**Hand-over after the customer visit: patrol aircraft**

A park and border patrol service wants a fixed-wing, twin-boom surveillance UAV with wheels and its own display stand. Its rangers now lose people at night and in broken country. They need day and night pictures with the range to the target, and must keep a target in view however many times the aircraft circles it.

- **Volume and price:** 24 a year. This is a premium product; reliability and repair in the field come before price.
- **Weight:** under 25 kg at take-off, the limit of their permit.
- **Size:** rigged span up to 3.3 m and length up to 2.4 m. Taken apart for the truck, no piece over 1.8 m. Two people rig it with hand tools.
- **Flight:** at least 2 hours. There is no mains supply at the strips, but the trucks carry petrol. Stall below 18 m/s, top speed 35 m/s, 4 g in flight.
- **Ground:** gravel and short grass. It must survive touching down at a sink rate of 2.1 m/s.
- **Payload:** the nose mount must take camera heads of up to 3 kg.
- **Supply on board:** 24 V, 250 W.
- **Safety:** someone beside the aircraft, or the ground station, must be able to stop the propulsion while the controls stay alive.
- **Weather:** dust, light rain, up to 40 °C.
- **Stand:** it carries the complete aircraft at briefings, on a floor area of at most 0.9 by 0.6 m.

Our side: we are a light plastics and sheet-metal workshop. We have no laminating room, 24 a year pays for no hard moulds, and we can't make a bulky plastic body over 0.5 m long in one piece.

## Design

Positions are in mm: x aft from the nose, y from the centreline, z up from the floor under the stand.

## What 25 kg, 18 m/s and 4 g fix

I plan for 23 kg at take-off, or 226 N. With 3.0 m of span and a 421 mm root chord the wing has about 1.12 m². At a lift coefficient of 1.3 it stalls at √(2 × 226 / (1.225 × 1.12 × 1.3)) = 16 m/s.

At 4 g each half carries 451 N. Spread by chord, that bends the root with about 240 N·m. At 35 m/s the air presses with 750 Pa, which sizes the tail and servos. The sink of 2.1 m/s sizes the landing gear.

## Choices that shape the aircraft

| Question | Taken | Rival | Why the rival loses |
|---|---|---|---|
| Energy | 50 cc petrol twin, 2.7 L tank | Battery | Drag of 25 N at 25 m/s (glide ratio 9 assumed) needs about 1.25 kW electric at half efficiency, plus 250 W: 3.0 kWh in 2 h, some 14 kg of cells |
| Wing shell | 0.8 mm birch plywood on ribs | Printed, 1.2 mm | 1.4 m² of skin: 1.7 kg against 0.8 kg |
| Stabilizer | On the fin tops, z 932 | Between the booms, z 620 | The propeller sweeps z 347 to 847, so the low one stands in its wake |
| Boom tube | 40 × 0.6 | 30 × 0.8 | Same weight, but bends 1.8 times as far |
| Main legs | One spring bow | Two separate legs | Each would put 158 N·m into a thin fuselage |
| Camera pan | Direct motor and slip ring | Geared, with a cable loop | A loop has to unwind |

The propeller, 500 across, clears the booms by 130 mm.

## A wing that comes off

A 35 × 1 tube in 7075 joins the halves: 240 N·m / 883 mm³ = 272 MPa. Outboard, a 22 × 1 spar leaves its sleeve at y 644, where 94 N·m / 331 mm³ = 284 MPa. Yield is about 500 MPa.

An 8 mm pin sets each wing's incidence, and one M5 screw from above holds its tongue. Each boom plugs into an aluminium carrier that takes the tail's moment to the spars, and two M5 bolts hold it. Rigging therefore takes six main fasteners. Keyed connectors join the leads as wings and booms slide home; their sockets float 0.6 mm each way.

## Keeping a target in the picture

The ball holds a zoom camera, thermal imager, wide camera and rangefinder on one bench. Pan and tilt are both direct, with 18-way slip rings, so neither has a stop. About 2 kg at 80 mm radius, brought to 300°/s in 0.1 s, needs 0.67 N·m in pan; the motor gives 1.2 peak and 0.45 lasting. The ball, about 1.2 kg at 60 mm, needs 0.23 in tilt on the same ramp, against 0.8 peak and 0.3 lasting. Two thin-section bearings carry the head, and a wave spring preloads them. Four rubber dampers carry the mount plate.

## Torque at the surfaces

All linkages are 1:1. The hinge-moment coefficients are assumed.

| Joint | Needed, N·m | Servo, lasting / stall |
|---|---|---|
| Flap pair | 750 × 0.663 × 0.068² × 0.4 = 0.92 | 1.2 / 3.6 |
| Aileron | 750 × 0.458 × 0.068² × 0.3 = 0.48 | 1.2 / 3.6 |
| Rudder | 750 × 0.364 × 0.061² × 0.4 = 0.41 | 0.8 / 2.4 |
| Elevator | 750 × 0.652 × 0.042² × 0.4 = 0.35 | 0.8 / 2.4 |
| Nose wheel, parked | 75 N × 0.7 × 26 mm = 1.4, briefly | 1.2 / 3.6 |

## Landing on gravel

The main bow is 6 mm 7075, 68 wide at the top. With an estimated 7.1 N/mm a side, 2.1 m/s gives 84 mm of travel and 600 N a wheel. At the clamp that is 600 × 263 / 408 = 387 MPa; at the rated 6 g, 677 N a wheel, it is 436 MPa. Drag, the notches at the locating tabs and fatigue have yet to be worked out. The bow rocks between rubber pads under two clamps, so it has no hole where it bends most.

The nose strut has 20 mm of stroke. Its spring pushes with 112 N when extended, so the parked load of about 75 N doesn't sink it. A pad and a bridge in the fuselage grip the leg's sleeve at two heights and take its moment as a couple.

## Heat, shake and the power bus

At 8,000 rpm the engine gives 2.7 N·m, or 2.26 kW. With the generator at full load, about 2 kW of that are left for the propeller. Four rubber isolators carry the engine. A sheet plate behind the cylinders, sealed to the cowl, makes most of the cooling air pass the fins before it leaves ahead of the propeller.

A belt drives the 250 W generator. Two 181 Wh packs back up the 24 V bus. They are charged out of the aircraft, so they must leave the depot full. For the strips, a charger fed by the truck has yet to be chosen. An outside switch and a relay held by the autopilot lie in series in the supply of the engine controller, which drives ignition and pump; either stops the engine, while the control surfaces' servos keep their own 7.4 V supply.

## What the main pieces are made of

| Pieces | Material and process | What it asks of the shape |
|---|---|---|
| Fuselage, covers, cowl, saddles, tail, flaps, ailerons | PA12, laser-sintered | Fuselage in three lengths; moving surfaces open at both ends for powder |
| Forward cover | ABS, vacuum-formed and routed | One even wall, no undercut |
| Ribs, rear spars, bulkheads, decks | Plywood, laser-cut | Flat; tenons set the spacing |
| Wing skins | Birch plywood, cut and rolled | Curved one way only |
| Stringers | Spruce, sawn | Straight |
| Spars, joiner, booms, carriers | 7075 tube, sawn | Constant section |
| Main bow | 7075 plate, bent | Radius of eight thicknesses |
| Nose fork, baffles | 5052 sheet, bent | The fork's shoulders lie at 45°, clear of the punch |
| Gimbal shafts, collar and yoke; nose leg | 6061 and 7075, turned or milled | Bearing and stator seats of a yoke arm bored in one set-up |
| Gimbal and engine plates, horns | 6061, laser-cut | Flat |
| Heat shields | Stainless 304, laser-cut; the muffler's is also bent | Thin sheet |
| Stand | Plywood, routed or laser-cut, with an aluminium spine | Tenoned ribs |

None of these needs a hard mould or a laminating room, and the longest bulky plastic piece, the forward cover, is 0.47 m. Engine, propeller, servos, cameras, radios, gimbal motors, tank and tyres are bought.

## Leads and hoses

Tail leads run inside the booms, wing leads through holes in the ribs, and gimbal leads through the hollow pan shaft. Fuel, generator and engine leads cross the firewall through pierced grommets. The tank vents on the right flank, away from the exhaust.

## Order of building, and repair

1. Bond the fuselage lengths with bulkheads, floor and firewall.
2. Fit the gear, gimbal, decks, tank and engine.
3. Thread ribs on the spars, close the skins, then hinge the surfaces.
4. Rig wings and tail on the wheels, weigh, and trim with ballast.
5. Lift the whole aircraft onto the stand and strap it down. Its three cradles lie at x 590, 652 and 880, on both sides of the centre of mass.

Wing servos come out with their covers. On the stand, with the forward cover off and its leads unplugged, the camera head drops off after four screws. With the head and both packs out, the centre of mass moves from x 772 to about 930, behind the last cradle, and the aircraft would tip onto its tail. A strap over the fuselage and under the stand's spine therefore ties it down, and stays on while the head is off. It is only 5 mm wide, to pass between the first cradle and the wing's root. The 16.6 kg that remain pull on it with 163 N × 50 / 275 = 30 N, and pushing a head up into place with 50 N adds 50 × 725 / 275 = 132 N. Together that is about 147 N in each of its slanting legs; the strap is rated for 500 N.

## Check against the brief

| Target | Verdict |
|---|---|
| Under 25 kg | About 23 kg, an estimate; to be weighed |
| Span 3.3 m, length 2.4 m | Met: 3.00 and 2.10 m with the nose probe |
| No piece over 1.8 m | Met: fuselage 1.60 m |
| Two people, hand tools | To be tested; six main fasteners |
| 2 h | About 2.7 h at an estimated 1 L/h; to be tested |
| Stall below 18 m/s | 16 m/s calculated; to be tested |
| 35 m/s, 4 g | Spar tubes and servos hold by calculation; thrust against drag at 35 m/s to be worked out; top speed and glued joints to be tested |
| Sink of 2.1 m/s | Bow holds in plain bending, 436 of 500 MPa; drag, notches and fatigue open; whole gear to be drop-tested |
| 3 kg camera head | 54 N on each front damper at 6 g; their rating to be confirmed, mount to be tested |
| Day, night and range; endless circling | Four instruments fitted, no stop in pan; holding a target, and the view past the nose leg, to be tested |
| 24 V, 250 W | Generator rated for it; to be tested at cruise speed |
| Stop with live controls | Provided; to be proved before each delivery |
| Gravel, short grass, dust, light rain, 40 °C | To be tested; camera clearance open |
| Stand 0.9 × 0.6 m | Met: 0.79 × 0.53 m |
| Price level | Not costed |
| 24 a year, reliability, field repair | Not shown: build hours and service life to be worked out, repairs to be tried at a strip |

These weak spots stay open:

- **Weight:** I allotted 20.3 kg to the dry aircraft with its stand. Without laminates the aircraft alone comes to about 21 kg. Weighing it with a 3 kg head decides what must be lightened.
- **Balance:** the rear engine costs two ballast plates in the nose. The static margin is an estimated 9 to 12%, to be worked out for the lightest and heaviest heads.
- **Ground running:** there is no cooling fan, so the head-temperature probe limits long waits. If the wait measured at 40 °C is too short for the buyer, a fan must be added.
- **Starting and stopping:** the engine is started by swinging the propeller, and the wheels have no brakes. That can cost fingers, so a hand-held electric starter on a metal spinner must replace the hand, with the aircraft tied down by its main legs and a release that is worked from well clear of the turning propeller; the cranking torque and the tie-downs' hold at full thrust have to be worked out.
- **Camera clearance:** the ball hangs about 55 mm above the ground, and 25 mm with the nose strut fully compressed. Tall grass is out, and so far anything that stands above 25 mm. The buyer must tell us the height of his grass and stones; the nose leg may have to grow.

I haven't yet drawn the metal spinner for the starter or the tie-downs with their release in the model below. Until the starter and tie-downs are settled I release no engine run.

design.py (build123d, millimetres) builds the pieces and their assembly, and ends with product, the parts list, where each made piece names the folder of its shop programs. Part 1 of 7:

FILE: design.py
"""Twin-boom surveillance UAV on its display stand. X runs aft from the nose, Y to the right wing, Z up from the floor."""

import math
from bisect import bisect
from functools import cache
from itertools import accumulate

from build123d import *


# Rated loads, at the 23 kg that this one weighs with a full tank: 4 g in flight; on the wheels 3 g with 0.8 of that as drag, or a sink of 2.1 m/s
# (6 g on the main wheels, with 0.25 as drag); 35 m/s; 90 N of thrust.

ADD, CUT = Mode.ADD, Mode.SUBTRACT
SIDES = (1, -1)  # right, left
FAR = 2000
BOND = 0.15  # glue line
SEAM = 0.4  # gap round hatches and panels

# ---------------------------------------------------------------- Sizes: fuselage
# Rows: x, half width, belly, crown, fullness above and below, height of the widest line.
POD = [(0, 9, 472, 490, (2, 2), 481), (6, 25, 454, 506, (2.1, 2.1), 481), (20, 43, 437, 522, (2.2, 2.2), 481),
       (45, 62, 421, 542, (2.2, 2.4), 483), (80, 79, 409, 562, (2.3, 2.7), 486), (130, 95, 399, 584, (2.5, 3), 490),
       (230, 110, 388, 610, (2.9, 3.6), 497), (360, 117, 367, 626, (3.4, 4), 500), (560, 118, 358, 638, (3.8, 4.5), 500),
       (720, 118, 358, 646, (4, 4.5), 500), (860, 116, 358, 646, (4, 4.5), 500), (990, 107, 374, 634, (4, 4.2), 500),
       (1078, 97, 398, 624, (3.8, 3.6), 500)]
HUMP = [(900, 8, 622, 642, 2.2, 632), (945, 36, 612, 659, 2.3, 630), (1005, 52, 600, 666, 2.5, 622), (1078, 55, 590, 665, 2.7, 614)]
SHELL, RIM, RIM_DEPTH = 1.3, 2.5, 13  # wall; thickness and depth of flanges and ring frames
JOINT_1, JOINT_2, POD_END = 362, 700, 1078  # the pod is printed in three lengths and bonded
RING_FRAMES = (230, 800, 896, 998)
KEEL_Y, KEEL_TOP = (73, 75.5), 440  # with the last two frames the keels box in the seat of the main legs
BULKHEAD_T, FIREWALL_T, SHIELD_T, DECK_T, FLOOR_T = 4, 6, 0.3, 3, 6
COVER_X, SILL_Z, COVER_CORNER, COVER_WALL = (120, 590), 507, 40, 1.5
TOP_HATCH = [(142, -58, 18), (442, -76, 18), (442, 76, 18), (142, 58, 18)]
HATCH_SCREWS = [*[(x, s * y) for x, y in ((153, 44), (245, 56), (338, 62), (430, 62)) for s in SIDES], (434, 0)]
CENTRE_COVER = [(712, -80, 12), (900, -80), (1090, -70), (1090, 70), (900, 80), (712, 80, 12)]
CENTRE_SCREWS = [*[(x, s * y) for x, y in ((722, 68), (842, 72), (935, 70), (1040, 66)) for s in SIDES], (719, 0)]
DOUBLER = [(90, 380), (354, 380), (354, 448, 8), (90, 440, 6)]
SIDE_PANEL = [(384, 396, 8), (530, 396, 8), (530, 488, 8), (384, 488, 18)]
SIDE_PANEL_SCREWS = [(392, 406), (394, 478), (457, 481), (522, 480), (522, 406), (457, 404)]
ROUND_HATCH = [(568, 404, 26), (676, 404, 26), (676, 482, 26), (568, 482, 26)]
ROUND_HATCH_SCREWS = [(580, 417), (580, 469), (664, 469), (664, 417)]
ROUND_HATCH_RIVETS = [[(590, 476), (654, 476)], [(590, 410), (654, 410)], [(574, 426), (574, 460)], [(670, 426), (670, 460)]]
ROOT_SEAM, ROOT_RIVETS = [(615, 618), (614, 600), (622, 578), (640, 560), (668, 552)], [(704, 104), (809, 109), (841, 150), (952, 156)]
SILL_SEAMS = [[(368, 502), (528, 502)], [(596, 508), (690, 512)]]
LUG_R, LUG_SEAT, LUG_DEPTH = 12, 4, 10  # screw lugs under the rims
RIVET_PITCH = 16
LATCH_X, KEEPER_Z, LATCH_SCREWS = (195, 543), 532, (-40, -48)
SCOOP = [(236, -119, -101, 459, 477, 2.6), (262, -122, -102, 459, 479, 2.4), (304, -116, -108, 467, 474, 2)]
PROBE_Z, LAMP_Z, LAMP_SLOT, LAMP_BACK = 481, 449, (46, 13), 36
STATIC_Y, STATIC_Z, STATIC_X, STATIC_DROP, STATIC_D, STATIC_WALL, STATIC_BEND = 30, 490, (-88, 30), 48, 4, 0.8, 10
STATIC_HOLES, STATIC_HOLE_D, STATIC_PLUG = (-54, -46), 1, (2.35, 5)  # the tube is shut, and breathes through its sides
STATIC_PORT = (492, 497)  # a flush port on each flank, where the pod's suction and the wing's pressure cancel
THERMOMETER_X, MUSHROOM_X, FILLER_X, BELLY_WHIP = 42, 546, 642, (1058, -84)
SAFETY_SWITCH_AT, MASTER_SWITCH_AT = (640, 470), (590, 470)  # on the right side
FUEL_VENT, VENT_MAST = (1025, 490), 24  # on the right flank, well aside of the exhaust
BELLY_DRAINS, DRAIN_SPOUT, BELLY_OUTLET = [(850, s * 58) for s in SIDES], (9, 346), (1022, 1056, -24, 24, 12)  # spouts keep what leaks off the skin
TUB_DRAINS, LIMBER_X, LIMBER_Y = [(543, -38), (543, 0), (543, 38), (686, 0)], 812, (-84, 0, 84)  # every bay drains overboard
NOSE_DRAIN_X = JOINT_1 - 8  # the nose bay is lowest just ahead of its flange
FILLER_PAD, FILLER_GASKET_T, FILLER_GASKET_GAP = 10, 1, 0.8

# ---------------------------------------------------------------- Sizes: wing
# Clark Y: per cent of chord, upper and lower ordinate over the flat underside
CLARK_Y = [(0, 3.5, 3.5), (1.25, 5.45, 1.93), (5, 7.9, 0.93), (10, 9.6, 0.42), (20, 11.36, 0.03), (30, 11.7, 0),
           (40, 11.4, 0), (50, 10.52, 0), (60, 9.15, 0), (70, 7.35, 0), (80, 5.22, 0), (90, 2.8, 0), (100, 0.25, 0)]
WING_Z, NOSE_Z, ROOT_LE, TIP_LE, WING_TE = 607, 620, 632, 747, 1053
ROOT_Y, KINK_Y, TIP_Y = 168, 456, 1400
ROOT_FILLET = (0, 4, 17, 28, 30, 30, 30)  # how far the nose runs forward, in even steps from the root to the middle
TIP = [(1400, 747, 1053, 0, 1), (1428, 750, 1048, 1, 0.96), (1454, 756, 1040, 7, 0.84), (1478, 782, 1029, 20, 0.62), (1500, 855, 1012, 42, 0.4)]
SKIN, SKIN_END = 0.8, 980  # birch aircraft plywood with its grain at 45 degrees; it grows with heat as the frame does
NOSE_CAP, SKIN_JOINT = 9, (762, KINK_Y - 2)  # how far round the nose the liner shows; root and outer skins butt on a saddle rib
SPAR_X, SPAR_Z = 800, 630
JOINER_D, JOINER_WALL, JOINER_REACH, JOINER_PLAY = 35, 1, 298, 2.2  # the root ribs seat before its ends meet the spar rings
JOINER_BUFFER_T = 3
SLEEVE_D, SLEEVE_WALL, SLEEVE_END, SPAR_RING_T = 37, 0.8, 644, 12
SPAR_D, SPAR_WALL, SPAR_Y = 22, 1, (ROOT_Y + JOINER_REACH + JOINER_PLAY, 1184)
TIP_SPAR_D, TIP_SPAR_Y, RING_T = 12, (SPAR_Y[1] - 80, TIP_Y), 6
RIB_T, ROOT_RIB_T, FORMER_T, RIB_Y = 4, 6, 3, (168, 344, 452, 546, 640, 780, 920, 1050, 1180, 1288, 1396)  # inboard faces
RIBS = ("Root rib", "Saddle rib", "Saddle rib", "First former", "Flap rib", "Second former", "Middle rib", "Third former", "Aileron rib", "Fourth former", "Tip rib")
FLAP_RIB, AILERON_RIB, BAY_RIBS = 4, 8, (5, 8)
STRINGER, UPPER_STRINGERS, LOWER_STRINGERS = (4, 5), (0.08, 0.2, 0.32, 0.44, 0.56, 0.7), (0.14, 0.32, 0.45, 0.58)  # width, depth; shares of the chord
STRINGER_L = {"Root stringer": 179, "Front stringer": 952, "Crest stringer": 950, "Rear stringer": 948, "Middle stringer": 733, "Bay stringer": 402}
LINER_T, LINER_LAP, LINER_Y = 0.9, 18, (169, KINK_Y, 770, 1085, TIP_Y)  # it forms the nose, and both skins are bonded into its rebates
REAR_SPAR_X, REAR_SPAR_T, TENON_Z = 970, 3, (614, 620)  # its mortises space the ribs and set their incidence
DUCT_X, DUCT_Z, DUCT_D, TIP_DUCT_D, WING_PLUG_D = 850, 627, 18, 14, 26  # cable way
WING_FLANGE, WING_RECESS, WING_PLUG_SCREWS = (50, 28), 10, [(s * 19.5, 0) for s in SIDES]
FLOAT, FLOAT_BUSH, FLANGE_T, KEY_FLAT = 0.6, (3.6, 6.4, 2.7), 2, 1.5  # a socket floats so far each way on two bushes: shank, rim, height
PIN_X, PIN_Z = 925, 622  # incidence pin
RETAINER_X, RETAINER_Y, TONGUE_W, TONGUE_T = 735, 152, 20, 6  # one screw from above holds each wing by its tongue
HINGE_X, HINGE_Z, HINGE_R, HINGE_WIRE = 985, 615.8, 8.5, 4
INNER_FLAP, OUTER_FLAP, AILERON = (169, 347), (453, 938), (941, 1399)
HINGE_Y = {"inner flap": (215, 300), "outer flap": (500, 730, 900), "aileron": (980, 1150, 1360)}
LOCATING_LUGS, NOTCH_W, LUG_W, LUG_PEGS = (500, 1150), (6, 9), 5.4, (-7, 7)  # one lug locates each rod's surfaces, the others float in wide notches
CROSS_PIN, CROSS_PIN_Y = (2, 16), {"inner flap": 340, "outer flap": 460, "aileron": 948}
SURFACE_WALL, END_CAP_T = 0.9, 2  # the surfaces are printed open at both ends, emptied of powder and capped
NEST = Rot(41.7, 0, 0)  # long pieces lie across the printer's room
WING_PROBE_Y, WING_PROBE_X = 1212, 584

# ---------------------------------------------------------------- Sizes: booms and tail
BOOM_Y, BOOM_Z, BOOM_D, BOOM_WALL, BOOM_X = 400, 620, 40, 0.6, (1007, 1660)
BOOM_CARRIER_D, BOOM_CARRIER_WALL, BOOM_CARRIER_X = 42, 0.8, (822, 1130)  # the boom plugs into it, and it carries the tail's moment on to the spar
CARRIER_HOLES = [(DUCT_X, DUCT_Z, 16), (HINGE_X, HINGE_Z, 6)]  # for the leads and the flaps' rod; a mandrel through them clocks it while it is bonded
SADDLE_X, SADDLE_HALF, SADDLE_CORNER, SADDLE_END = 736, 52, 40, 1090
FAIRING = [(770, 8, 618, 646, 2, 632), (850, 29, 598, 655, 2, 626), (950, 37, 586, 657, 2, 621), (1050, 35, 585, 655, 2, 620),
           (1180, 30, 590, 650, 2, 620), (1312, 24, 596, 644, 2, 620)]
BOOM_BOLTS, BOOM_GRIP, POD_SEAT = (1160, 1200), 47, 652  # bolts from below into captive nuts
FAIRING_WALL, FAIRING_DUCT, BOOM_PLUG_D, BOOM_PLUG_SEAT, BOOM_PLUG_ENDS = 1.2, 27, 20, 12, (-14, 30)
BOOM_MOUTH, BOOM_FLANGE, BOOM_PLUG_SCREWS, RING_PIN = BOOM_X[0] - 1, (23, 35), [(0, s * 14.3) for s in SIDES], (2, 8)  # a pin clocks each connector's ring
RING_PIN_X = (BOOM_MOUTH - RING_T / 2, BOOM_MOUTH + BOOM_PLUG_SEAT + RING_T / 2)
FIN_LEAN, STAB_Z, ELBOW_R = 8.5, 932, 16
FIN_TOP = (STAB_Z - BOOM_Z) / math.cos(math.radians(FIN_LEAN)) - ELBOW_R * math.tan(math.radians(45 - FIN_LEAN / 2))
STAB_HALF = BOOM_Y - FIN_TOP * math.sin(math.radians(FIN_LEAN)) - ELBOW_R * math.cos(math.radians(FIN_LEAN))
STAB_FOIL = (1759, 1919, 21.6)  # leading edge, trailing edge, thickness
FIN_JOINT, FIN_FOIL = 28, (1628, 1887, 24)  # the fin is printed in two heights and bonded
VENTRAL = [(-108, 1732, 1764, 4), (-100, 1714, 1797, 9), (-82, 1697, 1866, 14), (-72, 1688, 1876, 17.4), (-14, 1634, 1882, 23)]
FIN_SLEEVE = [(1560, 23), (1665, 23), (1705, 19), (1745, 12), (1778, 4)]  # x, radius
TAIL_WALL, TAIL_WIRE, TAIL_SPAR_WALL = 0.9, 2, 1
RUDDER_FOOT, RUDDER_HEAD, RUDDER_R, RUDDER_CHORD = (1797, -72), (1875, 286), (6.4, 5.6), (78.5, 42.5)
RUDDER_HORN, RUDDER_LUG = 152, 176  # along the hinge
FIN_SPAR, TAIL_SPAR_D, STAB_SPAR_X, STAB_SPAR_HALF = ((1700, 2), (1800, 280)), 10, 1786, 300
STAB_SCREWS, TAIL_DUCT_X = (1778, 1848), (1745, 1822)
ELEVATOR_X, ELEVATOR_R, ELEVATOR_HALF, ELEVATOR_HORN, ELEVATOR_LUG = 1877, 5.6, 326, 262, 165
FIN_GUARD, STAB_GUARD = (84, 288), 322
FIN_POINT, FIN_BLISTER = (1853, 1924, 21), (1800, 1840, 12, 10)  # the ridge that runs out at each corner; the blister on the right one
BEACON_X, WHIP_AT, WHIP_DUCT_X = 1830, (1852, -45), 1808

# ---------------------------------------------------------------- Sizes: servos and linkages
SERVO_HOLES = [(x, y) for x in (-34, 14) for y in (-5, 5)]  # standard 40 x 20 servo, holes 48 x 10
SERVO_X, SERVO_Z, ARM, ARM_TOP = 910, 622, 28, 16
PUSHROD = math.hypot(HINGE_X - SERVO_X, SERVO_Z - HINGE_Z)
TAIL_SERVO_HOLES = [(-30, -6), (-30, -26)]
TAIL_LEAD_WAY = (-24, -6, -5, 5, 3)  # a mated pair of servo plugs is 11 by 4
TAIL_ARM, TAIL_ARM_TOP, TAIL_PUSHROD, WING_HORN_T, TAIL_HORN_T, TAIL_CASE = 19, 5, 40, 3, 2, 7.5
# A wing servo stands on its cover and comes out with it; x about the output, y outboard of the tabs.
SERVO_FRAME, SERVO_WINDOW, SERVO_COVER = (-57, 37, -36, 28), (-40, 20, -28, 20), (-52, 32, -31, 23)
SERVO_COVER_T, SERVO_COVER_SCREWS, SERVO_SEAT = 1.5, [(x, y) for x in (-47, 27) for y in (-18, 10)], WING_Z + SKIN + BOND

# ---------------------------------------------------------------- Sizes: engine
CRANK_Z, CYLINDER_X, PROP_X, PROP_R, PROP_ANGLE = 597, 1228, 1366, 250, 21
COWL = [(1079, 97, 398, 624, (3.8, 3.6), 500), (1180, 88, 432, 630, (3.6, 3.2), 545), (1290, 64, 484, 634, (2.8, 2.6), 578), (1363, 38, 559, 635, (2, 2), 597)]
HOOD = [(1079, 65, 575, 680, 3.2, 622), (1170, 65, 575, 686, 3.2, 622), (1280, 53, 572, 666, 2.7, 610), (1354, 27, 580, 631, 2.1, 602)]
BLISTER = [(1186, 20, 124, 563, 631, 3.5), (1235, 20, 126, 562.5, 631.5, 3.5), (1275, 20, 120, 564, 630, 3), (1294, 30, 104, 574, 620, 2.4)]
COWL_SEAM = [(1070, 620), (1120, 620), (1172, 634), (1290, 634), (1330, 613), (1380, 613)]
COWL_WALL, HOOD_SCREWS, HOOD_SEAM_X = 1.2, [(1098, 628), (1195, 642), (1276, 641)], 1208
GRILLE_Z, COWL_STUDS = (577, 597, 617), [(1118, 603), (1149, 593), (1176, 605), (1141, 575), (1188, 548)]
FINS, HEAD_Y, HEAD_SCREW_R = (56, 46), 104, 12.5  # length and height of the cylinders' fins
BAFFLE, BAFFLE_SHEET, BAFFLE_LIP = (24, 56, FINS[0] / 2), 1, 12  # half height, reach, length ahead of the barrel; its lips turn the air in behind the barrel
PLATE_X, PLATE_T, SEAL_T = 1259, 1.2, 1.5  # the baffle plate and its seal part the inlets from the outlet, but for the way through the fins
BAFFLE_PLATE = [(20, 663, 30), (43, 649, 20), (48, 623, 2), (106, 622, 12), (115, 610, 10), (115, 583, 10), (103, 572, 12), (64, 570, 4), (60, 520, 60), (44, 486, 30), (16, 474, 30)]  # 6 inside the cowl
SEAL_WINDOW = [(24, 654, 10), (29, 630, 4), (42, 619.5, 4), (98, 619.5, 4), (108, 610, 4), (108, 584, 4), (98, 574.5, 4), (55, 574.5), (52, 522, 60), (38, 492, 24), (14, 482, 24)]
BAFFLE_STUDS, SENSOR_WAY = [(s * 18.5, z) for z in (16, 46) for s in SIDES], (-37, 636)
SENSOR_SCREWS, SENSOR_SEAT, MAGNET_X = (1328, 1340), 21, 1357  # crank sensor
COWL_OUTLET, EXHAUST_X, EXHAUST_HOLE = (1268, 1338, -30, 30, 14), CYLINDER_X + 6, 28  # the propeller draws on the outlet; air for the muffler leaves round its stub
COWL_BLOCK_Z, COWL_BLOCK_Y = (480, 550), (68, 88)
COWL_TAB_X, COWL_TAB, COWL_TAB_SCREW = (1100, 1200), (14, 15), 8  # width and reach of the tabs that hold the belly seam shut against the cooling air
SWAY = 5  # room that the hood's lugs leave the baffle plate
ISOLATORS = [(s * 50, z) for z in (500, 590) for s in SIDES]  # 150 N/mm along, 27 across: the cylinders sway 5 mm at 4 g and full torque
ENGINE_BOLTS = [(s * 35, CRANK_Z + t * 35) for s in SIDES for t in SIDES]  # four M5 on a 70 square
ISOLATOR_L, ISOLATOR_STUD, MOUNT_T, STANDOFF_L, CARRIER_T = 15, 15, 4, 51, 4
CARRIER_BORE = 60
MOUNT_X = POD_END + SHIELD_T + ISOLATOR_L
CARRIER_X = MOUNT_X + MOUNT_T + STANDOFF_L
ENGINE_X = CARRIER_X + CARRIER_T
BELT_X, PULLEY_D, SHAFT_FLAT, THROTTLE_AT = 1128, (37.4, 27.9), 0.5, (1200, 655)
GENERATOR_Z, GENERATOR_PCD, BELT_TAKE_UP = CRANK_Z - 77.8, 40, 2  # centres of a 261 belt on 40 and 30 teeth; slots tension it
ECU_Z, PUMP_Z, IGNITION_Z, UNIT_EARS, GROMMETS = 545, 482, 438, 30, [(s * 58, 452) for s in SIDES]
FIREWALL_WAYS = {"fuel": (56, 449, 5), "generator": (61, 455, 4), "ignition": (-54, 449, 2.5), "throttle": (-62, 451, 2.5), "injector": (-57, 456, 2.5),
                 "crank": (-53, 454.5, 2), "head": (-58.5, 446.5, 2)}  # y, z and diameter of each hose and lead
PROP_PCD, PROP_HUB, BACKPLATE_T, SPINNER_SEAT = 29, 24, 3, 44  # 10 pilot, four M5 on a 29 circle

# ---------------------------------------------------------------- Sizes: landing gear
NOSE_LEG_X, NOSE_AXLE, NOSE_TYRE = 395, (421, 158), (104, 36)
MAIN_AXLE, MAIN_TRACK, MAIN_TYRE = (948, 150), 650, (115, 42)
HUB_D, HUB_W, SPACER_L = 56, 36, 12
HUB_CHEEK = SPACER_L / 2 + 7 + SPACER_L  # from the wheel's middle to the face that carries its axle
LEG_T, LEG_BEND, LEG_TOP, LEG_KNEES, LEG_END, LEG_WIDTH = 6, 48, 356, (104, 186), 134, (68, 40)  # 7075-T6 bends on eight thicknesses
LEG_PIVOT, LEG_PAD, LEG_PAD_GAP, LEG_CLAMP_T = 62, (20, 3), 2.6, 5  # the bow rocks between rubber pads, and has no hole where it bends most
LEG_BOLTS, LEG_INSERT_D = [(s * 41, t * LEG_PIVOT) for t in SIDES for s in SIDES], 12
LEG_SEAT, LEG_CLAMP_Z, LEG_TAB = LEG_TOP + LEG_PAD_GAP, LEG_TOP - LEG_T - LEG_PAD_GAP, (8, 45, 55)  # tabs between the inserts keep the bow in the middle
FORK_T, FORK_BEND, FORK_SHOULDER, FORK_TOP, TOW_EYE = 3, 4, 10, 221, (-62, 190)  # shoulders at 45 degrees clear the punch
STROKE, LINK_L, LINK_T, LINK_REACH, LUG_T, UPPER_LUG_Z = 20, 46, 4, 24, 8, 290
STRUT_TOP, SPRING_SEAT, NOSE_LEG_TOP, SLEEVE_Z, GEAR_PAD_Z = 323, 405, 420, (347, 418), 376
STRUT_D, STRUT_STEP, STRUT_PLAY, STRUT_BUSH_L, LEG_FLANGE_T = (15, 14), 285, 0.08, 10, 4  # the strut slides in two PTFE-lined bushes
GEAR_PCD, GEAR_KEEL_Y, GEAR_KEEL = 43, (27, 30), [(JOINT_1, 410), (430, 410), (552, 396)]
GEAR_SEAT_Z, GEAR_FLANGE_T, GEAR_BRIDGE, SLEEVE_INSERT_D = 361, 5, (400, 410), 7  # the flange lies under the pad; pad and bridge take the leg's moment as a couple
NOSE_SLEEVE_D = 30
SLEEVE_SEAT_D = NOSE_SLEEVE_D + 2 * BOND  # the sleeve is bedded in epoxy, which fills what the print leaves
SPRING_D, SPRING_WIRE, SPRING_COILS, SPRING_FREE = 15, 2.8, 17, 87.5  # 112 N extended, 517 N at full stroke; the parked nose bears 75 N
STEERING_POSTS, STEERING_WEBS, STEERING_LIMBER = (-34, 14), (-21, -29), (18, 5)  # about the servo; tops of the webs across and along; y and diameter of the drain holes

# ---------------------------------------------------------------- Sizes: gimbal, about the middle of the ball
GIMBAL_AT, PAN_ANGLE = (155, 0, 264), 18
BALL_R, BALL_FLAT, BALL_FRONT, BALL_WALL, FACE_R, FACE_T = 96, 73, -50, 2, 77, 5
GASKET_T, GASKET_GAP, LAND_D = 1.5, 1, 6  # lands round the screws hold the foam at two thirds
WINDOWS = {"zoom": (-12, 31, 72), "range": (48, 18, 32), "wide": (40, -27, 42), "thermal": (-17, -38, 56)}  # y, z, diameter
FACE_SCREWS = [(-58, 39), (32, 61), (23, -66), (-55, -45)]
BENCH_SCREWS, BENCH_T = [(-62, -3), (62, -3)], 6
CAMERA_SCREWS = {"zoom": [(47, -27), (47, 3)], "range": [(6, 42), (6, 54)], "wide": [(18, 31), (18, 49)], "thermal": [(31, -29), (31, -5)]}
YOKE_IN, YOKE_SHANK, YOKE_HUB, YOKE_R, YOKE_W = 75, 83, 99, 112, 56
BRIDGE_Z, CROWN_R, COLLAR_TOP, GIMBAL_PLATE_T = (98, 112), 83, 179, 3
YOKE_SCREWS, ARM_COVER_SCREWS, CROWN_SCREWS = [(x, 105) for x in (-22, -10, 10, 22)], [(x, 58) for x in (-20, 20)], [(0, s * 52) for s in SIDES]
YOKE_DOWELS, YOKE_DOWEL, DOWEL_SLOT = [(s * 16, 105) for s in SIDES], (3, 12), 1  # a hole and a slot on two dowels square each arm to the bridge
ARM_COVER_HEADS, CROWN_HEADS = [(s * 27, z) for s in SIDES for z in (81, 39, -6)], [turn + s * 23 for turn in (0, 180) for s in SIDES]
PAN_CAP_D, PAN_CAP_PCD, CONTROLLER_X = 84, 76, 63  # the cap and its slip ring come down through the plate with the gimbal
CONVERTER_X, TRIM, TRIM_X, TRIM_SCREWS, TRIM_TRAVEL, BENCH_END = 68, (30, 54, 5), 66, (-20, 20), 4, 90  # the weight slides to balance the ball
COLLAR_PCD, PAN_PCD, TILT_PCD, CAP_PCD, SLIP_PCD = 100, 38, 34, 60, 19  # collar: four M4 on a 100 circle
DAMPERS, DAMPER_L = [(GIMBAL_AT[0] + x, s * 66) for x in (-30, 48) for s in SIDES], 15

# ---------------------------------------------------------------- Sizes: equipment
TRAY_Z, TRAY_X, TRAY_STATIONS, BATTERY = 412, (240, 352), (269, 321), (46, 130, 75)  # the rear pack has two stations
SHELF_Z, SHELF_X, SHELF_HALF, LEDGE = 454, (78, 119), (70, 79), (68.5, 112)  # the front pack lies in the nose; the ledges' inner edge and rear end
BATTERY_AT = [(TRAY_STATIONS[0], TRAY_Z + DECK_T), (100, SHELF_Z + DECK_T)]
BALLAST, BALLAST_X, BALLAST_Z, BALLAST_PLATES = (88, 44, 5), 48, 458, 2  # the seat takes five plates; each moves the centre of mass 4.7 forward
BALLAST_SCREWS = [(s * 32, BALLAST_Z + 10) for s in SIDES]
FLOOR_Z, FLOOR_X, TANK_X, TANK, TANK_STRAPS, STRAP = 384, (708, RING_FRAMES[-1]), 818, (206, 110, 128), (765, 870), (20, 1)
LOWER_DECK_Z, LOWER_DECK_X, DECK_POSTS = 436, (425, 690), [(x, s * 80) for x in (442, 575) for s in SIDES]
PILLAR_L, PILLARS = 60, [(x, s * 58) for x in (452, 676) for s in SIDES]
UPPER_DECK_Z = LOWER_DECK_Z + DECK_T + PILLAR_L
BOARD_AT, BOARD, BOARD_HOLES, POST_L = (518, 12), (104, 116, 1.6), [(s * 47, t * 53) for s in SIDES for t in SIDES], 8
BOARD_CORNER = 3
BOARD_PLUGS = {**{name: (-45, y) for name, y in (("battery", 16), ("generator", 2), ("gimbal", -12), ("servos", -26), ("computer", -40))},
               **{name: (46, y) for name, y in (("video", 43), ("lamps", 33), ("switch", -4), ("engine", -15), ("autopilot", -28.25))}}
SERVO_BOARD_AT, SERVO_BOARD, SERVO_BOARD_HOLES = (552, -45), (80, 42), [(s * 36, t * 17) for s in SIDES for t in SIDES]
SERVO_PLUGS, SERVO_SUPPLY_X, SERVO_HEADER_X = [(x, s * 11.2) for s in SIDES for x in (23, 11, -1, -13)], 34, -26
COMPUTER_AT, COMPUTER_HOLES = (622, -22), [(s * 24.5, t * 29) for s in SIDES for t in SIDES]
LOWER_DECK_UNITS = {"Generator regulator": (625, 48), "Battery switch": (442, 34)}
UPPER_DECK_UNITS = {"Autopilot": (500, 0), "Receiver": (482, -42), "Telemetry radio": (500, 46), "Video transmitter": (630, 30), "Servo regulator": (630, -34)}

# ---------------------------------------------------------------- Sizes: stand
STAND_T, STAND_LEAN, STAND_FOOT_Y, STAND_EDGE = 15, 22.5, 264, 5
STAND_SIDE = [(543, 0, 6), (655, 0, 200), (800, 34, 500), (960, 36, 600), (1240, 0, 200), (1334, 0, 8), (1312, 44, 14), (1140, 70, 800),
              (900, 90, 800), (660, 112, 95), (676, 330, 500), (680, 396, 8), (570, 396, 8), (590, 150, 600)]
STAND_RIB_X, STAND_RIB_Z, MORTISE, MORTISE_AT, STAND_PLY = (590, 652), (282, 360), (10, 48), 338, 12
STAND_WINDOW = (28, 96, 311, 341, 12)
CRADLE_X, CRADLE_HALF, CRADLE_FOOT, STAND_PAD_T = 880, 88, 307, 5  # three padded cradles follow the belly, on both sides of the centre of mass
SPINE, SPINE_WALL, SPINE_X, SPINE_Z = 25, 1.5, (586, 896), 331.5
STAND_STRAP, STAND_STRAP_X = (5, 1.5), 602.5  # width and thickness; it passes between the first rib and the wing's root, clear of cover, switches and filler


# ================================================================ Shapes that many pieces share
def block(x0, x1, y0, y1, z0, z1):
    return Solid.make_box(abs(x1 - x0), abs(y1 - y0), abs(z1 - z0), Plane((min(x0, x1), min(y0, y1), min(z0, z1))))


def slab(x0, x1):
    return block(x0, x1, -FAR, FAR, -FAR, FAR)


def rod(a, b, d):
    way = Vector(b) - Vector(a)
    return Solid.make_cylinder(d / 2, way.length, Plane(a, z_dir=way))


def peg(at, d, z0, z1):
    """A cylinder along the Z of a place."""
    return at * rod((0, 0, z0), (0, 0, z1), d)


def facing(point, normal, x_dir=None):
    normal = Vector(normal).normalized()
    x_dir = Vector(x_dir or ((1, 0, 0) if abs(normal.X) < 0.9 else (0, 1, 0)))
    return Location(Plane(point, x_dir - normal * x_dir.dot(normal), normal))


def outline(corners):
    """A face through corners (u, v) or (u, v, radius)."""
    face = Face(Wire.make_polygon([c[:2] for c in corners]))
    for u, v, radius in (c for c in corners if len(c) > 2):
        face = face.fillet_2d(radius, [face.vertices().sort_by_distance((u, v, 0))[0]])
    return face if face.normal_at().Z > 0 else -face


def oblong(u0, u1, v0, v1, radius):
    return outline([(u0, v0, radius), (u1, v0, radius), (u1, v1, radius), (u0, v1, radius)])


def grown(face, by):
    return Face(face.outer_wire().offset_2d(by))


def prism(face, plane, start, end):
    return Solid.extrude(plane.offset(start) * face, plane.z_dir * (end - start))


def circle_of(count, pcd, first=45):
    return [(pcd / 2 * math.cos(a), pcd / 2 * math.sin(a)) for a in (math.radians(first + 360 * k / count) for k in range(count))]


def rotor(profile):
    """The solid that a profile of (radius, z) sweeps about Z."""
    return Solid.revolve(Plane.XZ * outline(profile), 360, Axis.Z)


def turned(profile):
    with BuildPart() as piece:
        revolve(Plane.XZ * outline(profile), Axis.Z)
    return piece.part


def tube(d, bore, length, z=0):
    with BuildPart() as piece:
        with BuildSketch(Plane.XY.offset(z)):
            Circle(d / 2)
            if bore:
                Circle(bore / 2, mode=CUT)
        extrude(amount=length)
    return piece.part


def plate(face, thickness, holes=(), windows=()):
    """A flat piece on z = 0: its outline, holes (u, v, diameter) and windows."""
    with BuildPart() as piece:
        with BuildSketch():
            add(face)
            for u, v, d in holes:
                with Locations((u, v)):
                    Circle(d / 2, mode=CUT)
            for window in windows:
                add(window, mode=CUT)
        extrude(amount=thickness, dir=(0, 0, 1))
    return piece.part


def mirrored(shape):
    with BuildPart() as piece:
        add(shape.mirror(Plane.XZ))
    return piece.part


def hit(solid, start, way):
    """The place on a solid's skin that a ray meets first, with Z pointing out."""
    point, normal = min(solid.find_intersection_points(Axis(start, way)), key=lambda h: (h[0] - Vector(start)).length)
    return facing(point, normal if normal.dot(Vector(way)) < 0 else -normal)


# ---------------------------------------------------------------- Sculpted bodies
def contour(x, y0, y1, z0, z1, n, mid, slope=0.026):
    """The outline across X at x; n is 2 for an ellipse and 6 nearly square. Both halves lean in from mid by slope."""
    y, half, edges = (y0 + y1) / 2, (y1 - y0) / 2, []
    for high, power in zip((z1 - mid, z0 - mid), n):
        lean = min(slope * abs(high), 0.6 * half)
        turns = [k * math.pi / 200 for k in range(201)]
        rise = [abs(math.sin(t)) ** (2 / power) if 0 < k < 200 else 0 for k, t in enumerate(turns)]
        fine = [(y + (half - lean * r) * math.copysign(abs(math.cos(t)) ** (2 / power), math.cos(t)), mid + high * r) for t, r in zip(turns, rise)]
        run = [0, *accumulate(map(math.dist, fine, fine[1:]))]
        spots = [(bisect(run, s := run[-1] * k / 12) - 1, s) for k in range(1, 12)]
        between = [[a + (b - a) * (s - run[i]) / (run[i + 1] - run[i]) for a, b in zip(fine[i], fine[i + 1])] for i, s in spots]
        ways = [Vector(0, -lean, way * high).normalized() * (run[-1] / 12) for way in SIDES]
        edges.append(Edge.make_spline([Vector(x, *p) for p in (fine[0], *between, fine[-1])], ways, parameters=list(range(13)), scale=False))
    return Wire(edges)


def even(rows, count):
    """Rows at even steps, on curves that pass through the given ones and never overshoot them."""
    steps = [math.hypot(b[0] - a[0], 2 * max(abs(v - u) for u, v in zip(a[1:5], b[1:5]))) for a, b in zip(rows, rows[1:])]
    rates = [[(v - u) / h for u, v in zip(a, b)] for a, b, h in zip(rows, rows[1:], steps)]
    slopes = [rates[0], *([2 * p * q / (p + q) if p * q > 0 else 0 for p, q in zip(a, b)] for a, b in zip(rates, rates[1:])), rates[-1]]
    for i in range(count):
        s, k = i * sum(steps) / (count - 1), 0
        while k < len(steps) - 1 and s > steps[k]:
            s, k = s - steps[k], k + 1
        t, h = s / steps[k], steps[k]
        yield [(1 + 2 * t) * (1 - t) ** 2 * a + t * (1 - t) ** 2 * h * p + t * t * (3 - 2 * t) * b + t * t * (t - 1) * h * q
               for a, b, p, q in zip(rows[k], rows[k + 1], slopes[k], slopes[k + 1])]


def body(rows, wall=0.0, count=10, skip=0, run_on=False):
    """A smooth solid along X through rows (x, y0, y1, z0, z1, n, mid); with a wall, the room inside it, less its first skip sections or one longer."""
    rows = [(*r[:5], *(r[5] if isinstance(r[5], tuple) else (r[5], r[5])), r[6] if len(r) > 6 else (r[3] + r[4]) / 2) for r in rows]
    rows, sections = list(even(rows, count)), []
    if run_on:
        rows, count = [*rows, [2 * b - a for a, b in zip(*rows[-2:])]], count + 1
    for k, r in list(enumerate(rows))[skip:]:
        a, b = rows[max(k - 1, 0)], rows[min(k + 1, count - 1)]
        edges = [r[i] + wall * math.hypot(1, (b[i] - a[i]) / (b[0] - a[0])) * (1 if i % 2 else -1) for i in range(1, 5)]
        sections.append(contour(r[0] + (wall > 0) * ((k == count - 1) - (k == 0)) * 0.3, *edges, r[5:7], r[7]))
    return Solid.make_loft(sections)


def centred(rows):
    return [(x, -half, half, *rest) for x, half, *rest in rows]


# ---------------------------------------------------------------- Standard parts
CAP_HEAD = {2.5: (4.5, 2), 3: (5.5, 2.5), 4: (7, 3), 5: (8.5, 4), 6: (10, 5), 8: (13, 6)}  # head, key
BUTTON_HEAD = {2.5: (4.7, 1.4, 1.5), 3: (5.7, 1.65, 2), 4: (7.6, 2.2, 2.5), 5: (9.5, 2.75, 3), 8: (14, 4.4, 5)}  # head, height, key
LOCK_NUT = {3: (5.5, 2.4, 4), 4: (7, 3.2, 5), 5: (8, 4.7, 6.2), 6: (10, 5.2, 7), 8: (13, 6.8, 9.2)}  # flats, hexagon, height
BEARINGS = {608: (8, 12.5, 22), 6804: (20, 23.8, 32), 6805: (25, 28.8, 37)}  # bore, inner ring, outside; all 7 wide
BEARING_W, SEAT_PRESS = 7, 0.014  # seats are bored under the outer ring


def headed(profile, key, depth):
    with BuildPart() as piece:
        revolve(Plane.XZ * outline(profile), Axis.Z)
        with BuildSketch(Plane.XY.offset(max(z for _, z in profile))):
            RegularPolygon(key / 2, 6, major_radius=False)
        extrude(amount=-depth, mode=CUT)
    return piece.part


def shank(d, length):
    return [(0, -length), (0.38 * d, -length), (d / 2, 0.12 * d - length)]


@cache
def cap_screw(d, length):
    head, key = CAP_HEAD[d]
    return headed([*shank(d, length), (d / 2, 0), (head / 2, 0), (head / 2, 0.9 * d), (0.45 * head, d), (0, d)], key, d / 2)


@cache
def button_screw(d, length):
    head, high, key = BUTTON_HEAD[d]
    return headed([*shank(d, length), (d / 2, 0), (head / 2, 0), (head / 2, 0.15 * high), (0.4 * head, 0.65 * high), (0.24 * head, high), (0, high)], key, 0.6 * high)


@cache
def flush_screw(d, length):
    return headed([*shank(d, length), (d / 2, -0.62 * d), (1.12 * d, 0), (0, 0)], 0.66 * d, 0.4 * d)


@cache
def tapping_screw(d, length):
    head, high = 1.9 * d, 0.83 * d
    return headed([(0, -length), (0.1 * d, -length), (d / 2, 0.8 * d - length), (d / 2, 0), (head / 2, 0), (head / 2, 0.58 * high), (0.33 * head, high), (0, high)], 0.7 * d, 0.5 * high)


@cache
def set_screw(d, length):
    return headed([*shank(d, length), (d / 2, 0), (0, 0)], d / 2, 0.4 * length)


@cache
def shoulder_screw(d, shoulder, length, thread):
    """Origin on the face that the shoulder seats on; the shoulder is ground 0.05 under its size."""
    return headed([*shank(d, thread), (d / 2, 0), (shoulder / 2 - 0.025, 0), (shoulder / 2 - 0.025, length), (0.85 * shoulder, length), (0.85 * shoulder, length + 2), (0, length + 2)], 0.66 * d, 1.3)


@cache
def lock_nut(d):
    flats, hexagon, high = LOCK_NUT[d]
    with BuildPart() as piece:
        with BuildSketch():
            RegularPolygon(flats / 2, 6, major_radius=False)
        extrude(amount=hexagon)
        with Locations((0, 0, hexagon)):
            Cone(0.47 * flats, 0.4 * flats, high - hexagon, align=(Align.CENTER, Align.CENTER, Align.MIN))
        Hole(d / 2)
    return piece.part


@cache
def hexagon(flats, bore, high):
    with BuildPart() as piece:
        with BuildSketch():
            RegularPolygon(flats / 2, 6, major_radius=False)
            Circle(bore / 2, mode=CUT)
        extrude(amount=high)
    return piece.part


@cache
def washer(d, bore, thickness):
    return tube(d, bore, thickness)


@cache
def dowel(d, length):
    return turned([(0, 0), (0.4 * d, 0), (d / 2, 0.1 * d), (d / 2, length - 0.1 * d), (0.4 * d, length), (0, length)])


@cache
def heat_set_insert():
    return tube(5, 4, 8, -8)


@cache
def clinch_stud(d, length):
    return turned([(0, 0), (d / 2, 0), (d / 2, length - 0.12 * d), (0.38 * d, length), (0, length)])


@cache
def inner_ring(size):
    return tube(BEARINGS[size][1], BEARINGS[size][0], BEARING_W)


@cache
def outer_ring(size):
    return tube(BEARINGS[size][2], BEARINGS[size][1] + 0.4, BEARING_W)


def countersink(at, d, depth, above=3):
    """The seat and clearance hole of a flush screw whose head lies at that place."""
    return at * rotor([(0, -depth), (0.57 * d, -depth), (0.57 * d, -0.55 * d), (1.16 * d, 0.04 * d), (1.16 * d, above), (0, above)])


PITCH = {2: 0.4, 2.5: 0.45, 3: 0.5, 4: 0.7, 5: 0.8, 6: 1, 8: 1.25}


def tapped(at, d, depth):
    """A blind tapped hole down from that place, with the drill's run-on."""
    core, end = (d - PITCH[d]) / 2, depth + 2
    return at * rotor([(0, 1), (d / 2, 1), (d / 2, -depth), (core, -depth), (core, -end), (0, -end - 0.6 * core)])


# ================================================================ Wing sections, which the fuselage shares
def wing_points(le, inset=0.0, te=WING_TE, lift=0.0, thick=1.0, belly=0.0, edge=0.3):
    """Upper and lower (x, z) from the nose aft. The nose keeps one height, so that the skins part on a plane."""
    chord, sides = te - le, []
    for column, out in ((1, 1), (2, -1)):
        line = []
        for row in CLARK_Y:
            u = row[0] / 100
            z = row[column] * chord / 100 + (NOSE_Z - WING_Z - 0.035 * chord) * max(1 - u / 0.3, 0) ** 2
            sag = belly * (1 - row[2] / 3.5) * (out < 0)
            line.append(Vector(le + chord * (0.985 * u + 0.015 * math.sqrt(u)), WING_Z + lift + z * thick - sag))
        ways = [Vector(0, out), *((b - p).normalized() + (p - a).normalized() for a, p, b in zip(line, line[1:], line[2:])), line[-1] - line[-2]]
        if out < 0:
            ways[5:] = [Vector(1, 0)] * len(ways[5:])
        sides.append([p + Vector(w.Y, -w.X).normalized() * (out * inset) for p, w in zip(line, ways)])
    sides[0][-1] = Vector(sides[1][-1].X, max(sides[0][-1].Y, sides[1][-1].Y + edge))
    return sides


def wing_edges(y, le, inset=0.0, **shape):
    """The upper curve, and the lower nose curve with its flat."""
    upper, lower = ([Vector(p.X, y, p.Y) for p in side] for side in wing_points(le, inset, **shape))
    steps = [math.sqrt(row[0] / 100) for row in CLARK_Y]
    ways = [(lower[1] - lower[0]) / steps[1] - Vector(0.11 * (lower[-1].X - le), 0, 0), Vector(2 * steps[5] * (lower[-1].X - le), 0, 0)]
    return Edge.make_spline(upper, parameters=steps), Edge.make_spline(lower[:6], ways, parameters=steps[:6], scale=False), Edge.make_line(lower[5], lower[-1])


def wing_section(y, le, inset=0.0, **shape):
    upper, nose, flat = wing_edges(y, le, inset, **shape)
    return Wire([upper, Edge.make_line(upper @ 1, flat @ 1), flat, nose])


def leading_edge(y):
    return ROOT_LE + (TIP_LE - ROOT_LE) * max(y - KINK_Y, 0) / (TIP_Y - KINK_Y)


@cache
def wing_body(y0, y1, inset=0.0):
    return Solid.make_loft([wing_section(y, leading_edge(y), inset) for y in (y0, *[KINK_Y] * (y0 < KINK_Y < y1), y1)], ruled=True)


@cache
def stub(inset=0.0):
    """The wing's middle, which swells into the pod."""
    reach, chord, sections = ROOT_Y - 3 * bool(inset), WING_TE - ROOT_LE, []
    for k in range(-6, 7):
        more = ROOT_FILLET[6 - abs(k)]
        thick = chord / (chord + more) - 0.002 * more
        sections.append(wing_section(reach * k / 6, ROOT_LE - more, inset, thick=thick, belly=more / 2))
    whole = Solid.make_loft(sections)
    return whole & slab(0, WING_TE - 30) if inset else whole


# ================================================================ Fuselage
@cache
def pod(wall=0.0):
    return body(centred(POD), wall, count=40, skip=(wall > 0) + (wall > 5), run_on=wall > 0)


@cache
def on_top(x, y):
    places = [hit(s, (x, y, FAR), (0, 0, -1)) for s in (*[pod()] * (abs(y) < 100), *[stub()] * (ROOT_LE < x < WING_TE))]
    return max(places, key=lambda at: at.position.Z)


@cache
def on_side(x, z, side=-1):
    return hit(pod(), (x, side * FAR, z), (0, -side, 0))


def lugs(screws):
    return [peg(at, 2 * LUG_R, -LUG_DEPTH, 3) for at in screws]


def opening(cutter, screws):
    """What is cut out for a panel: all but the lugs under its screws."""
    return cutter.cut(*[peg(at, 2 * LUG_R + 1, -LUG_DEPTH - 0.5, -LUG_SEAT) for at in screws])


def pilots(screws):
    return [peg(at, 2.4, -LUG_DEPTH - 1, 0) for at in screws]


def rivet(at):
    """A rivet's head; printed with the shell"""
    return at * rotor([(0, -0.6), (1.7, -0.6), (1.7, 0.2), (0.9, 0.7), (0, 0.7)])


def rivets(corners, place=on_side):
    """A row of them along a line on the skin."""
    heads = []
    for a, b in zip(corners, corners[1:]):
        count = max(round(math.dist(a, b) / RIVET_PITCH), 1)
        heads += [rivet(place(*(p + (q - p) * (k + 0.5) / count for p, q in zip(a, b)))) for k in range(count)]
    return heads


def panel(skin, rooms, screws, details=()):
    """A piece of the skin with a boss and a flush seat for each screw."""
    with BuildPart() as piece:
        add(skin)
        for room in rooms:
            add(room.cut(*[peg(at, 9, -LUG_SEAT, 3) for at in screws]), mode=CUT)
        if details:
            add(details)
        add([countersink(at, 3, LUG_SEAT + 1) for at in screws], mode=CUT)
    return piece.part


def cover_prism(by):
    x0, x1 = COVER_X
    return prism(outline([(x0 - by, SILL_Z - by, COVER_CORNER + by), (x1 + by, SILL_Z - by, COVER_CORNER + by), (x1 + by, 800), (x0 - by, 800)]), Plane.XZ, -200, 200)


def side_prism(corners, by=0.0):
    return prism(grown(outline(corners), by) if by else outline(corners), Plane.XZ, 60, 200)


def top_prism(corners, by=0.0, foot=560):
    return prism(grown(outline(corners), by) if by else outline(corners), Plane.XY, foot, 800)


def flange(x0, x1):
    return slab(x0, x1) - pod(RIM_DEPTH)


def joint_flange(x, way):
    return flange(x + way * BULKHEAD_T / 2, x + way * (BULKHEAD_T / 2 + RIM))


def latch_places():
    return [on_side(x, KEEPER_Z, s) * Rot(0, 0, 90 + 90 * s) * Pos(0, 0, BOND) for x in LATCH_X for s in SIDES]


def latch_pads(places):
    return [at * block(-9, 9, -54, -30, -9, 0) for at in places]


def latch_pilots(places):
    return [peg(at * Pos(0, v), 1.7, -7, 1) for at in places for v in LATCH_SCREWS]


def cover_tongues(x):
    """They stand behind the forward cover's edge and locate it."""
    return [on_side(x, SILL_Z + 2, s) * block(-10, 10, -4, 4, -COVER_WALL - 2.6, -COVER_WALL - 0.4) for s in SIDES]

def lamp_slot(play, x0, x1):
    return prism(oblong(-LAMP_SLOT[0] / 2 - play, LAMP_SLOT[0] / 2 + play, LAMP_Z - LAMP_SLOT[1] / 2 - play, LAMP_Z + LAMP_SLOT[1] / 2 + play, 6 + play), Plane.YZ, x0, x1)


def side_screws(spots):
    return [on_side(*p) for p in spots]


def top_screws(spots):
    return [on_top(*p) for p in spots]


def belly_whip_place():
    return facing(hit(pod(), (*BELLY_WHIP, 0), (0, 0, 1)).position - Vector(0, 0, 7), (0, 0, -1))


def make_nose_tub():
    length, latches = slab(-1, JOINT_1), latch_places()[:2]
    damper_z = GIMBAL_AT[2] + COLLAR_TOP - DAMPER_L
    solid = [joint_flange(JOINT_1, -1), flange(RING_FRAMES[0], RING_FRAMES[0] + RIM), cover_prism(RIM) - pod(RIM_DEPTH), slab(-1, 24), lamp_slot(2, 0, LAMP_BACK + 2),
             *latch_pads(latches), *[rod((x, y, 380), (x, y, damper_z), 16) for x, y in DAMPERS],
             *[block(*TRAY_X, s * 74, s * 77, 350, TRAY_Z) for s in SIDES], rod((0, STATIC_Y, STATIC_Z), (STATIC_X[1] + 2, STATIC_Y, STATIC_Z), 9),
             *[block(SHELF_X[0], LEDGE[1], s * LEDGE[0], s * 100, SHELF_Z - RIM, SHELF_Z) for s in SIDES], *[rod((0, *p), (BALLAST_X, *p), 11) for p in BALLAST_SCREWS]]
    with BuildPart() as tub:
        add(pod() & length)
        add(pod(-0.7) & prism(outline(DOUBLER), Plane.XZ, 64, 200))  # riveted doubler of the payload bay
        add(body(SCOOP, count=6))
        add(facing((0, 0, PROBE_Z), (-1, 0, 0)) * rotor([(0, -8), (11, -8), (8.5, 3), (8, 16), (0, 16)]))  # socket of the probe
        add(latch_pads(latches))
        add(rivets([(100, 434), (347, 441), (347, 392)], lambda x, z: on_side(x, z) * Pos(0, 0, 0.7)))
        add([head for s in SIDES for head in rivets([(112, s * 8), (112, s * 66)], on_top) + rivets([(112, 554), (114, 524)], lambda x, z: on_side(x, z, s))])
        add((pod(SHELL) & slab(-1, JOINT_1 + 1)).cut(*solid), mode=CUT)
        add(cover_prism(0), mode=CUT)
        add(cover_tongues(LATCH_X[0]))
        add(rod((GIMBAL_AT[0], 0, 370), (GIMBAL_AT[0], 0, 430), 116), mode=CUT)
        add([rod((x, y, damper_z - 8.5), (x, y, damper_z + 1), 5) for x, y in DAMPERS], mode=CUT)  # heat-set inserts
        add([rod((BALLAST_X - 10, *p), (BALLAST_X + 1, *p), 5) for p in BALLAST_SCREWS], mode=CUT)
        add([rod((-17, 0, PROBE_Z), (18, 0, PROBE_Z), 10.2), rod((0, 0, PROBE_Z), (30, 0, PROBE_Z), 6)], mode=CUT)
        add([rod((-5, STATIC_Y, STATIC_Z), (STATIC_X[1] + 3, STATIC_Y, STATIC_Z), STATIC_D + 0.2), peg(on_top(THERMOMETER_X, 0), 5, -6, 2)], mode=CUT)
        add([lamp_slot(BOND, -5, LAMP_BACK), rod((LAMP_BACK - 1, 0, LAMP_Z), (LAMP_BACK + 4, 0, LAMP_Z), 5)], mode=CUT)
        add([prism(oblong(-117, -112, 463, 473, 2), Plane.YZ, 230, 262), rod((257, -115, 468), (257, -100, 468), 7)], mode=CUT)  # air way of the scoop
        add([*latch_pilots(latches), peg(Pos(NOSE_DRAIN_X, 0), 5, 360, 375)], mode=CUT)
    return tub.part


def steering_servo_place():
    return Pos(NOSE_LEG_X + PUSHROD, 0, NOSE_LEG_TOP + DECK_T - ARM_TOP) * Rot(0, 0, 180)


def switch_place(at):
    return on_side(*at, 1) * Pos(0, 0, 1)


def static_ports():
    return [on_side(*STATIC_PORT, s) for s in SIDES]


def mid_tub_seams():
    """The front edge of each wing-root fairing and the edge of the sill strip, as fine grooves."""
    lines = [Face(Wire.make_polygon(ROOT_SEAM, close=False).offset_2d(0.4)), *[outline([(x0, z0), (x1, z1), (x1, z1 - 0.8), (x0, z0 - 0.8)]) for (x0, z0), (x1, z1) in SILL_SEAMS]]
    return [prism(line, Plane.XZ, s * 90, s * 130) - pod(0.35) for line in lines for s in SIDES]


def nose_gear_frame():
    """A pad and a bridge between two keels, which carry the leg's moment to the front bulkhead and to a cross web"""
    (y0, y1), (end, top) = GEAR_KEEL_Y, GEAR_KEEL[-1]
    keel = outline([*GEAR_KEEL, (end - 1, 340), (JOINT_1, 340)])
    decks = [block(JOINT_1 + BULKHEAD_T / 2 + 1, NOSE_LEG_X + y1, -y1 + 1, y1 - 1, *heights) for heights in ((340, GEAR_PAD_Z), GEAR_BRIDGE)]
    return [*decks, block(end - RIM, end + 0.5, -130, 130, 340, top + 1),
            *[prism(keel, Plane.XZ, s * y0, s * y1) - slab(0, JOINT_1 + BULKHEAD_T / 2) for s in SIDES]]


def steering_servo_frame():
    """Two posts for the servo; webs to both keels and from post to post keep its pull out of the belly's skin"""
    servo, (across, along), (y, d), keel = steering_servo_place(), STEERING_WEBS, STEERING_LIMBER, GEAR_KEEL_Y[1] - 1
    frame = [servo * block(*STEERING_POSTS, -RIM / 2, RIM / 2, -60, along)]
    for x in STEERING_POSTS:
        belly = hit(pod(SHELL), ((servo * Pos(x, 0)).position.X, y, 0), (0, 0, 1)).position
        limbers = [peg(facing((belly.X, s * y, belly.Z + d / 2 + 0.5), (1, 0, 0)), d, -RIM, RIM) for s in SIDES]
        frame += [servo * block(x - 3.5, x + 3.5, -9, 9, -60, 0), (servo * block(x - RIM / 2, x + RIM / 2, -keel, keel, -60, across)).cut(*limbers)]
    return frame


def make_mid_tub():
    length, latches, servo = slab(JOINT_1, JOINT_2), latch_places()[2:], steering_servo_place()
    screws = side_screws(SIDE_PANEL_SCREWS), side_screws(ROUND_HATCH_SCREWS)
    filler, gear, switches = on_top(FILLER_X, 0), Pos(NOSE_LEG_X, 0), [switch_place(at) for at in (SAFETY_SWITCH_AT, MASTER_SWITCH_AT)]
    pads = [*latch_pads(latches), *[peg(at, 22, -4, 0) for at in switches], filler * prism(oblong(-27, 27, -21, 21, 8), Plane.XY, -7, 0.5)]
    filler_seat = filler * prism(oblong(-29, 29, -23, 23, 10), Plane.XY, -7, 9)
    solid = [joint_flange(JOINT_1, 1), joint_flange(JOINT_2, -1), cover_prism(RIM) - pod(RIM_DEPTH), *lugs(screws[0] + screws[1]), *pads[:-1], filler_seat,
             *nose_gear_frame(), *steering_servo_frame(), *[rod((x, y, 350), (x, y, LOWER_DECK_Z), 9) for x, y in DECK_POSTS],
             *[block(LOWER_DECK_X[1] - 12, LOWER_DECK_X[1] - 9, s * 68, s * 86, 350, LOWER_DECK_Z) for s in SIDES]]
    with BuildPart() as tub:
        add(pod() & length)
        add(stub() & length)
        add((pod(-2) & side_prism(ROUND_HATCH, 5)) - side_prism(ROUND_HATCH, 1))  # raised frame of the round hatch
        add(pads)
        add(peg(gear, 56, GEAR_SEAT_Z, GEAR_PAD_Z - 5))
        add([head for s in SIDES for head in rivets([(621, 620), (621, 598), (636, 571), (668, 559)], lambda x, z: on_side(x, z, s))])
        add(rivets([(680, -64), (680, 64)], on_top) + [rivet(on_side(ROOT_SEAM[-1][0] + 5, ROOT_SEAM[-1][1], s)) for s in SIDES])
        add(mid_tub_seams(), mode=CUT)
        add((pod(SHELL) & slab(JOINT_1 - 1, JOINT_2 + 1)).cut(*solid), mode=CUT)
        add((stub(SHELL) & slab(0, JOINT_2 - BULKHEAD_T / 2 - RIM - 1)) - filler_seat, mode=CUT)
        add(cover_prism(0), mode=CUT)
        add(cover_tongues(LATCH_X[1]))
        add([opening(side_prism(c) - pod(RIM_DEPTH), s) for c, s in zip((SIDE_PANEL, ROUND_HATCH), screws)], mode=CUT)
        add([*pilots(screws[0] + screws[1]), *latch_pilots(latches), *[peg(at, 12.2, -6, 1) for at in switches]], mode=CUT)
        add([peg(filler * Pos(s * 20, 0), 9, -FILLER_PAD, -6) for s in SIDES])  # blind bosses, so that no fuel creeps down the screws
        add([at * rotor([(0, -0.6), (3.2, -0.6), (3.2, -4), (1.7, -4), (1.7, -11), (0, -11)]) for at in static_ports()])  # nipples for the hoses
        add([*[peg(at, 1.5, -12, 1) for at in static_ports()], *[peg(Pos(*p), 5, 340, 364) for p in TUB_DRAINS]], mode=CUT)
        add([filler * prism(oblong(-26.3, 26.3, -20.3, 20.3, 8), Plane.XY, 0.5, 9), peg(filler, 20.3, -9, 2), *[peg(filler * Pos(s * 20, 0), 2.4, 2 - FILLER_PAD, 2) for s in SIDES]], mode=CUT)
        add([peg(gear * Pos(*p), d, SLEEVE_Z[0], GEAR_BRIDGE[1] + 1) for p, d in (((0, 0), SLEEVE_SEAT_D), *[(p, SLEEVE_INSERT_D + 0.2) for p in circle_of(4, GEAR_PCD)])], mode=CUT)
        add(gear * funnel(GEAR_SEAT_Z, 1, SLEEVE_SEAT_D, 0.8), mode=CUT)
        add([*[rod((x, y, LOWER_DECK_Z - 9), (x, y, LOWER_DECK_Z + 1), 2.3) for x, y in DECK_POSTS], *[peg(servo * Pos(*p), 2.3, -9, 1) for p in SERVO_HOLES]], mode=CUT)
    return tub.part


def leg_bolts():
    return [(MAIN_AXLE[0] + x, y) for x, y in LEG_BOLTS]


def fuel_vent_place():
    return on_side(*FUEL_VENT, 1) * Pos(0, 0, 1)


def wing_screw_places():
    return [Pos(RETAINER_X, s * RETAINER_Y, round(on_top(RETAINER_X, RETAINER_Y).position.Z - 0.3, 1)) for s in SIDES]


def root_face(side):
    """Where a wing's connectors meet; Z points outboard."""
    return Plane((DUCT_X, side * ROOT_Y, DUCT_Z), (1, 0, 0), (0, side, 0))


def connector_flange(u, v):
    return oblong(-u / 2, u / 2, -v / 2, v / 2, min(u, v) / 2 - 1)


def main_gear_frame():
    """Keels under the floor and beside it, gussets ahead of the seats and a web across behind them"""
    (y0, y1), (start, front, back) = KEEL_Y, RING_FRAMES[1:]
    keel = outline([(start, 340), (POD_END - FIREWALL_T - 1, 340), (POD_END - FIREWALL_T - 1, KEEL_TOP), (front - 10, KEEL_TOP), (start, FLOOR_Z + FLOOR_T + 6)])
    sides = [(block(FLOOR_X[0], back + 1, s * (y0 - 3), s * (y0 + 0.5), 340, FLOOR_Z), prism(keel, Plane.XZ, -s * y0, -s * y1), block(front, front + RIM, s * (y0 + 1), s * 130, 340, KEEL_TOP - 1))
             for s in SIDES]
    return [*sides[0], *sides[1], block(back, back + RIM, -130, 130, 340, KEEL_TOP - 1)]


def leg_seats():
    """A pedestal under each keel"""
    plan = lambda s: oblong(RING_FRAMES[2] + 0.5, RING_FRAMES[3] + 2, *sorted((s * (LEG_PIVOT - 11), s * (KEEL_Y[1] - 0.5))), 10)
    return [prism(plan(s), Plane.XY, LEG_SEAT, FLOOR_Z + FLOOR_T) for s in SIDES]


def limber_holes():
    """They lead what leaks forward, to the belly's drains."""
    belly = lambda x, y: hit(pod(SHELL), (x, y, 0), (0, 0, 1)).position.Z + 4
    y1 = KEEL_Y[1]
    through_keels = [rod((LIMBER_X, s * (y1 - 7), belly(LIMBER_X, y1)), (LIMBER_X, s * (y1 + 0.5), belly(LIMBER_X, y1)), 5) for s in SIDES]
    return through_keels + [rod((x - 1, y, belly(x + 4, y)), (x + RIM + 1, y, belly(x + 4, y)), 5) for x in RING_FRAMES[1:] for y in LIMBER_Y]
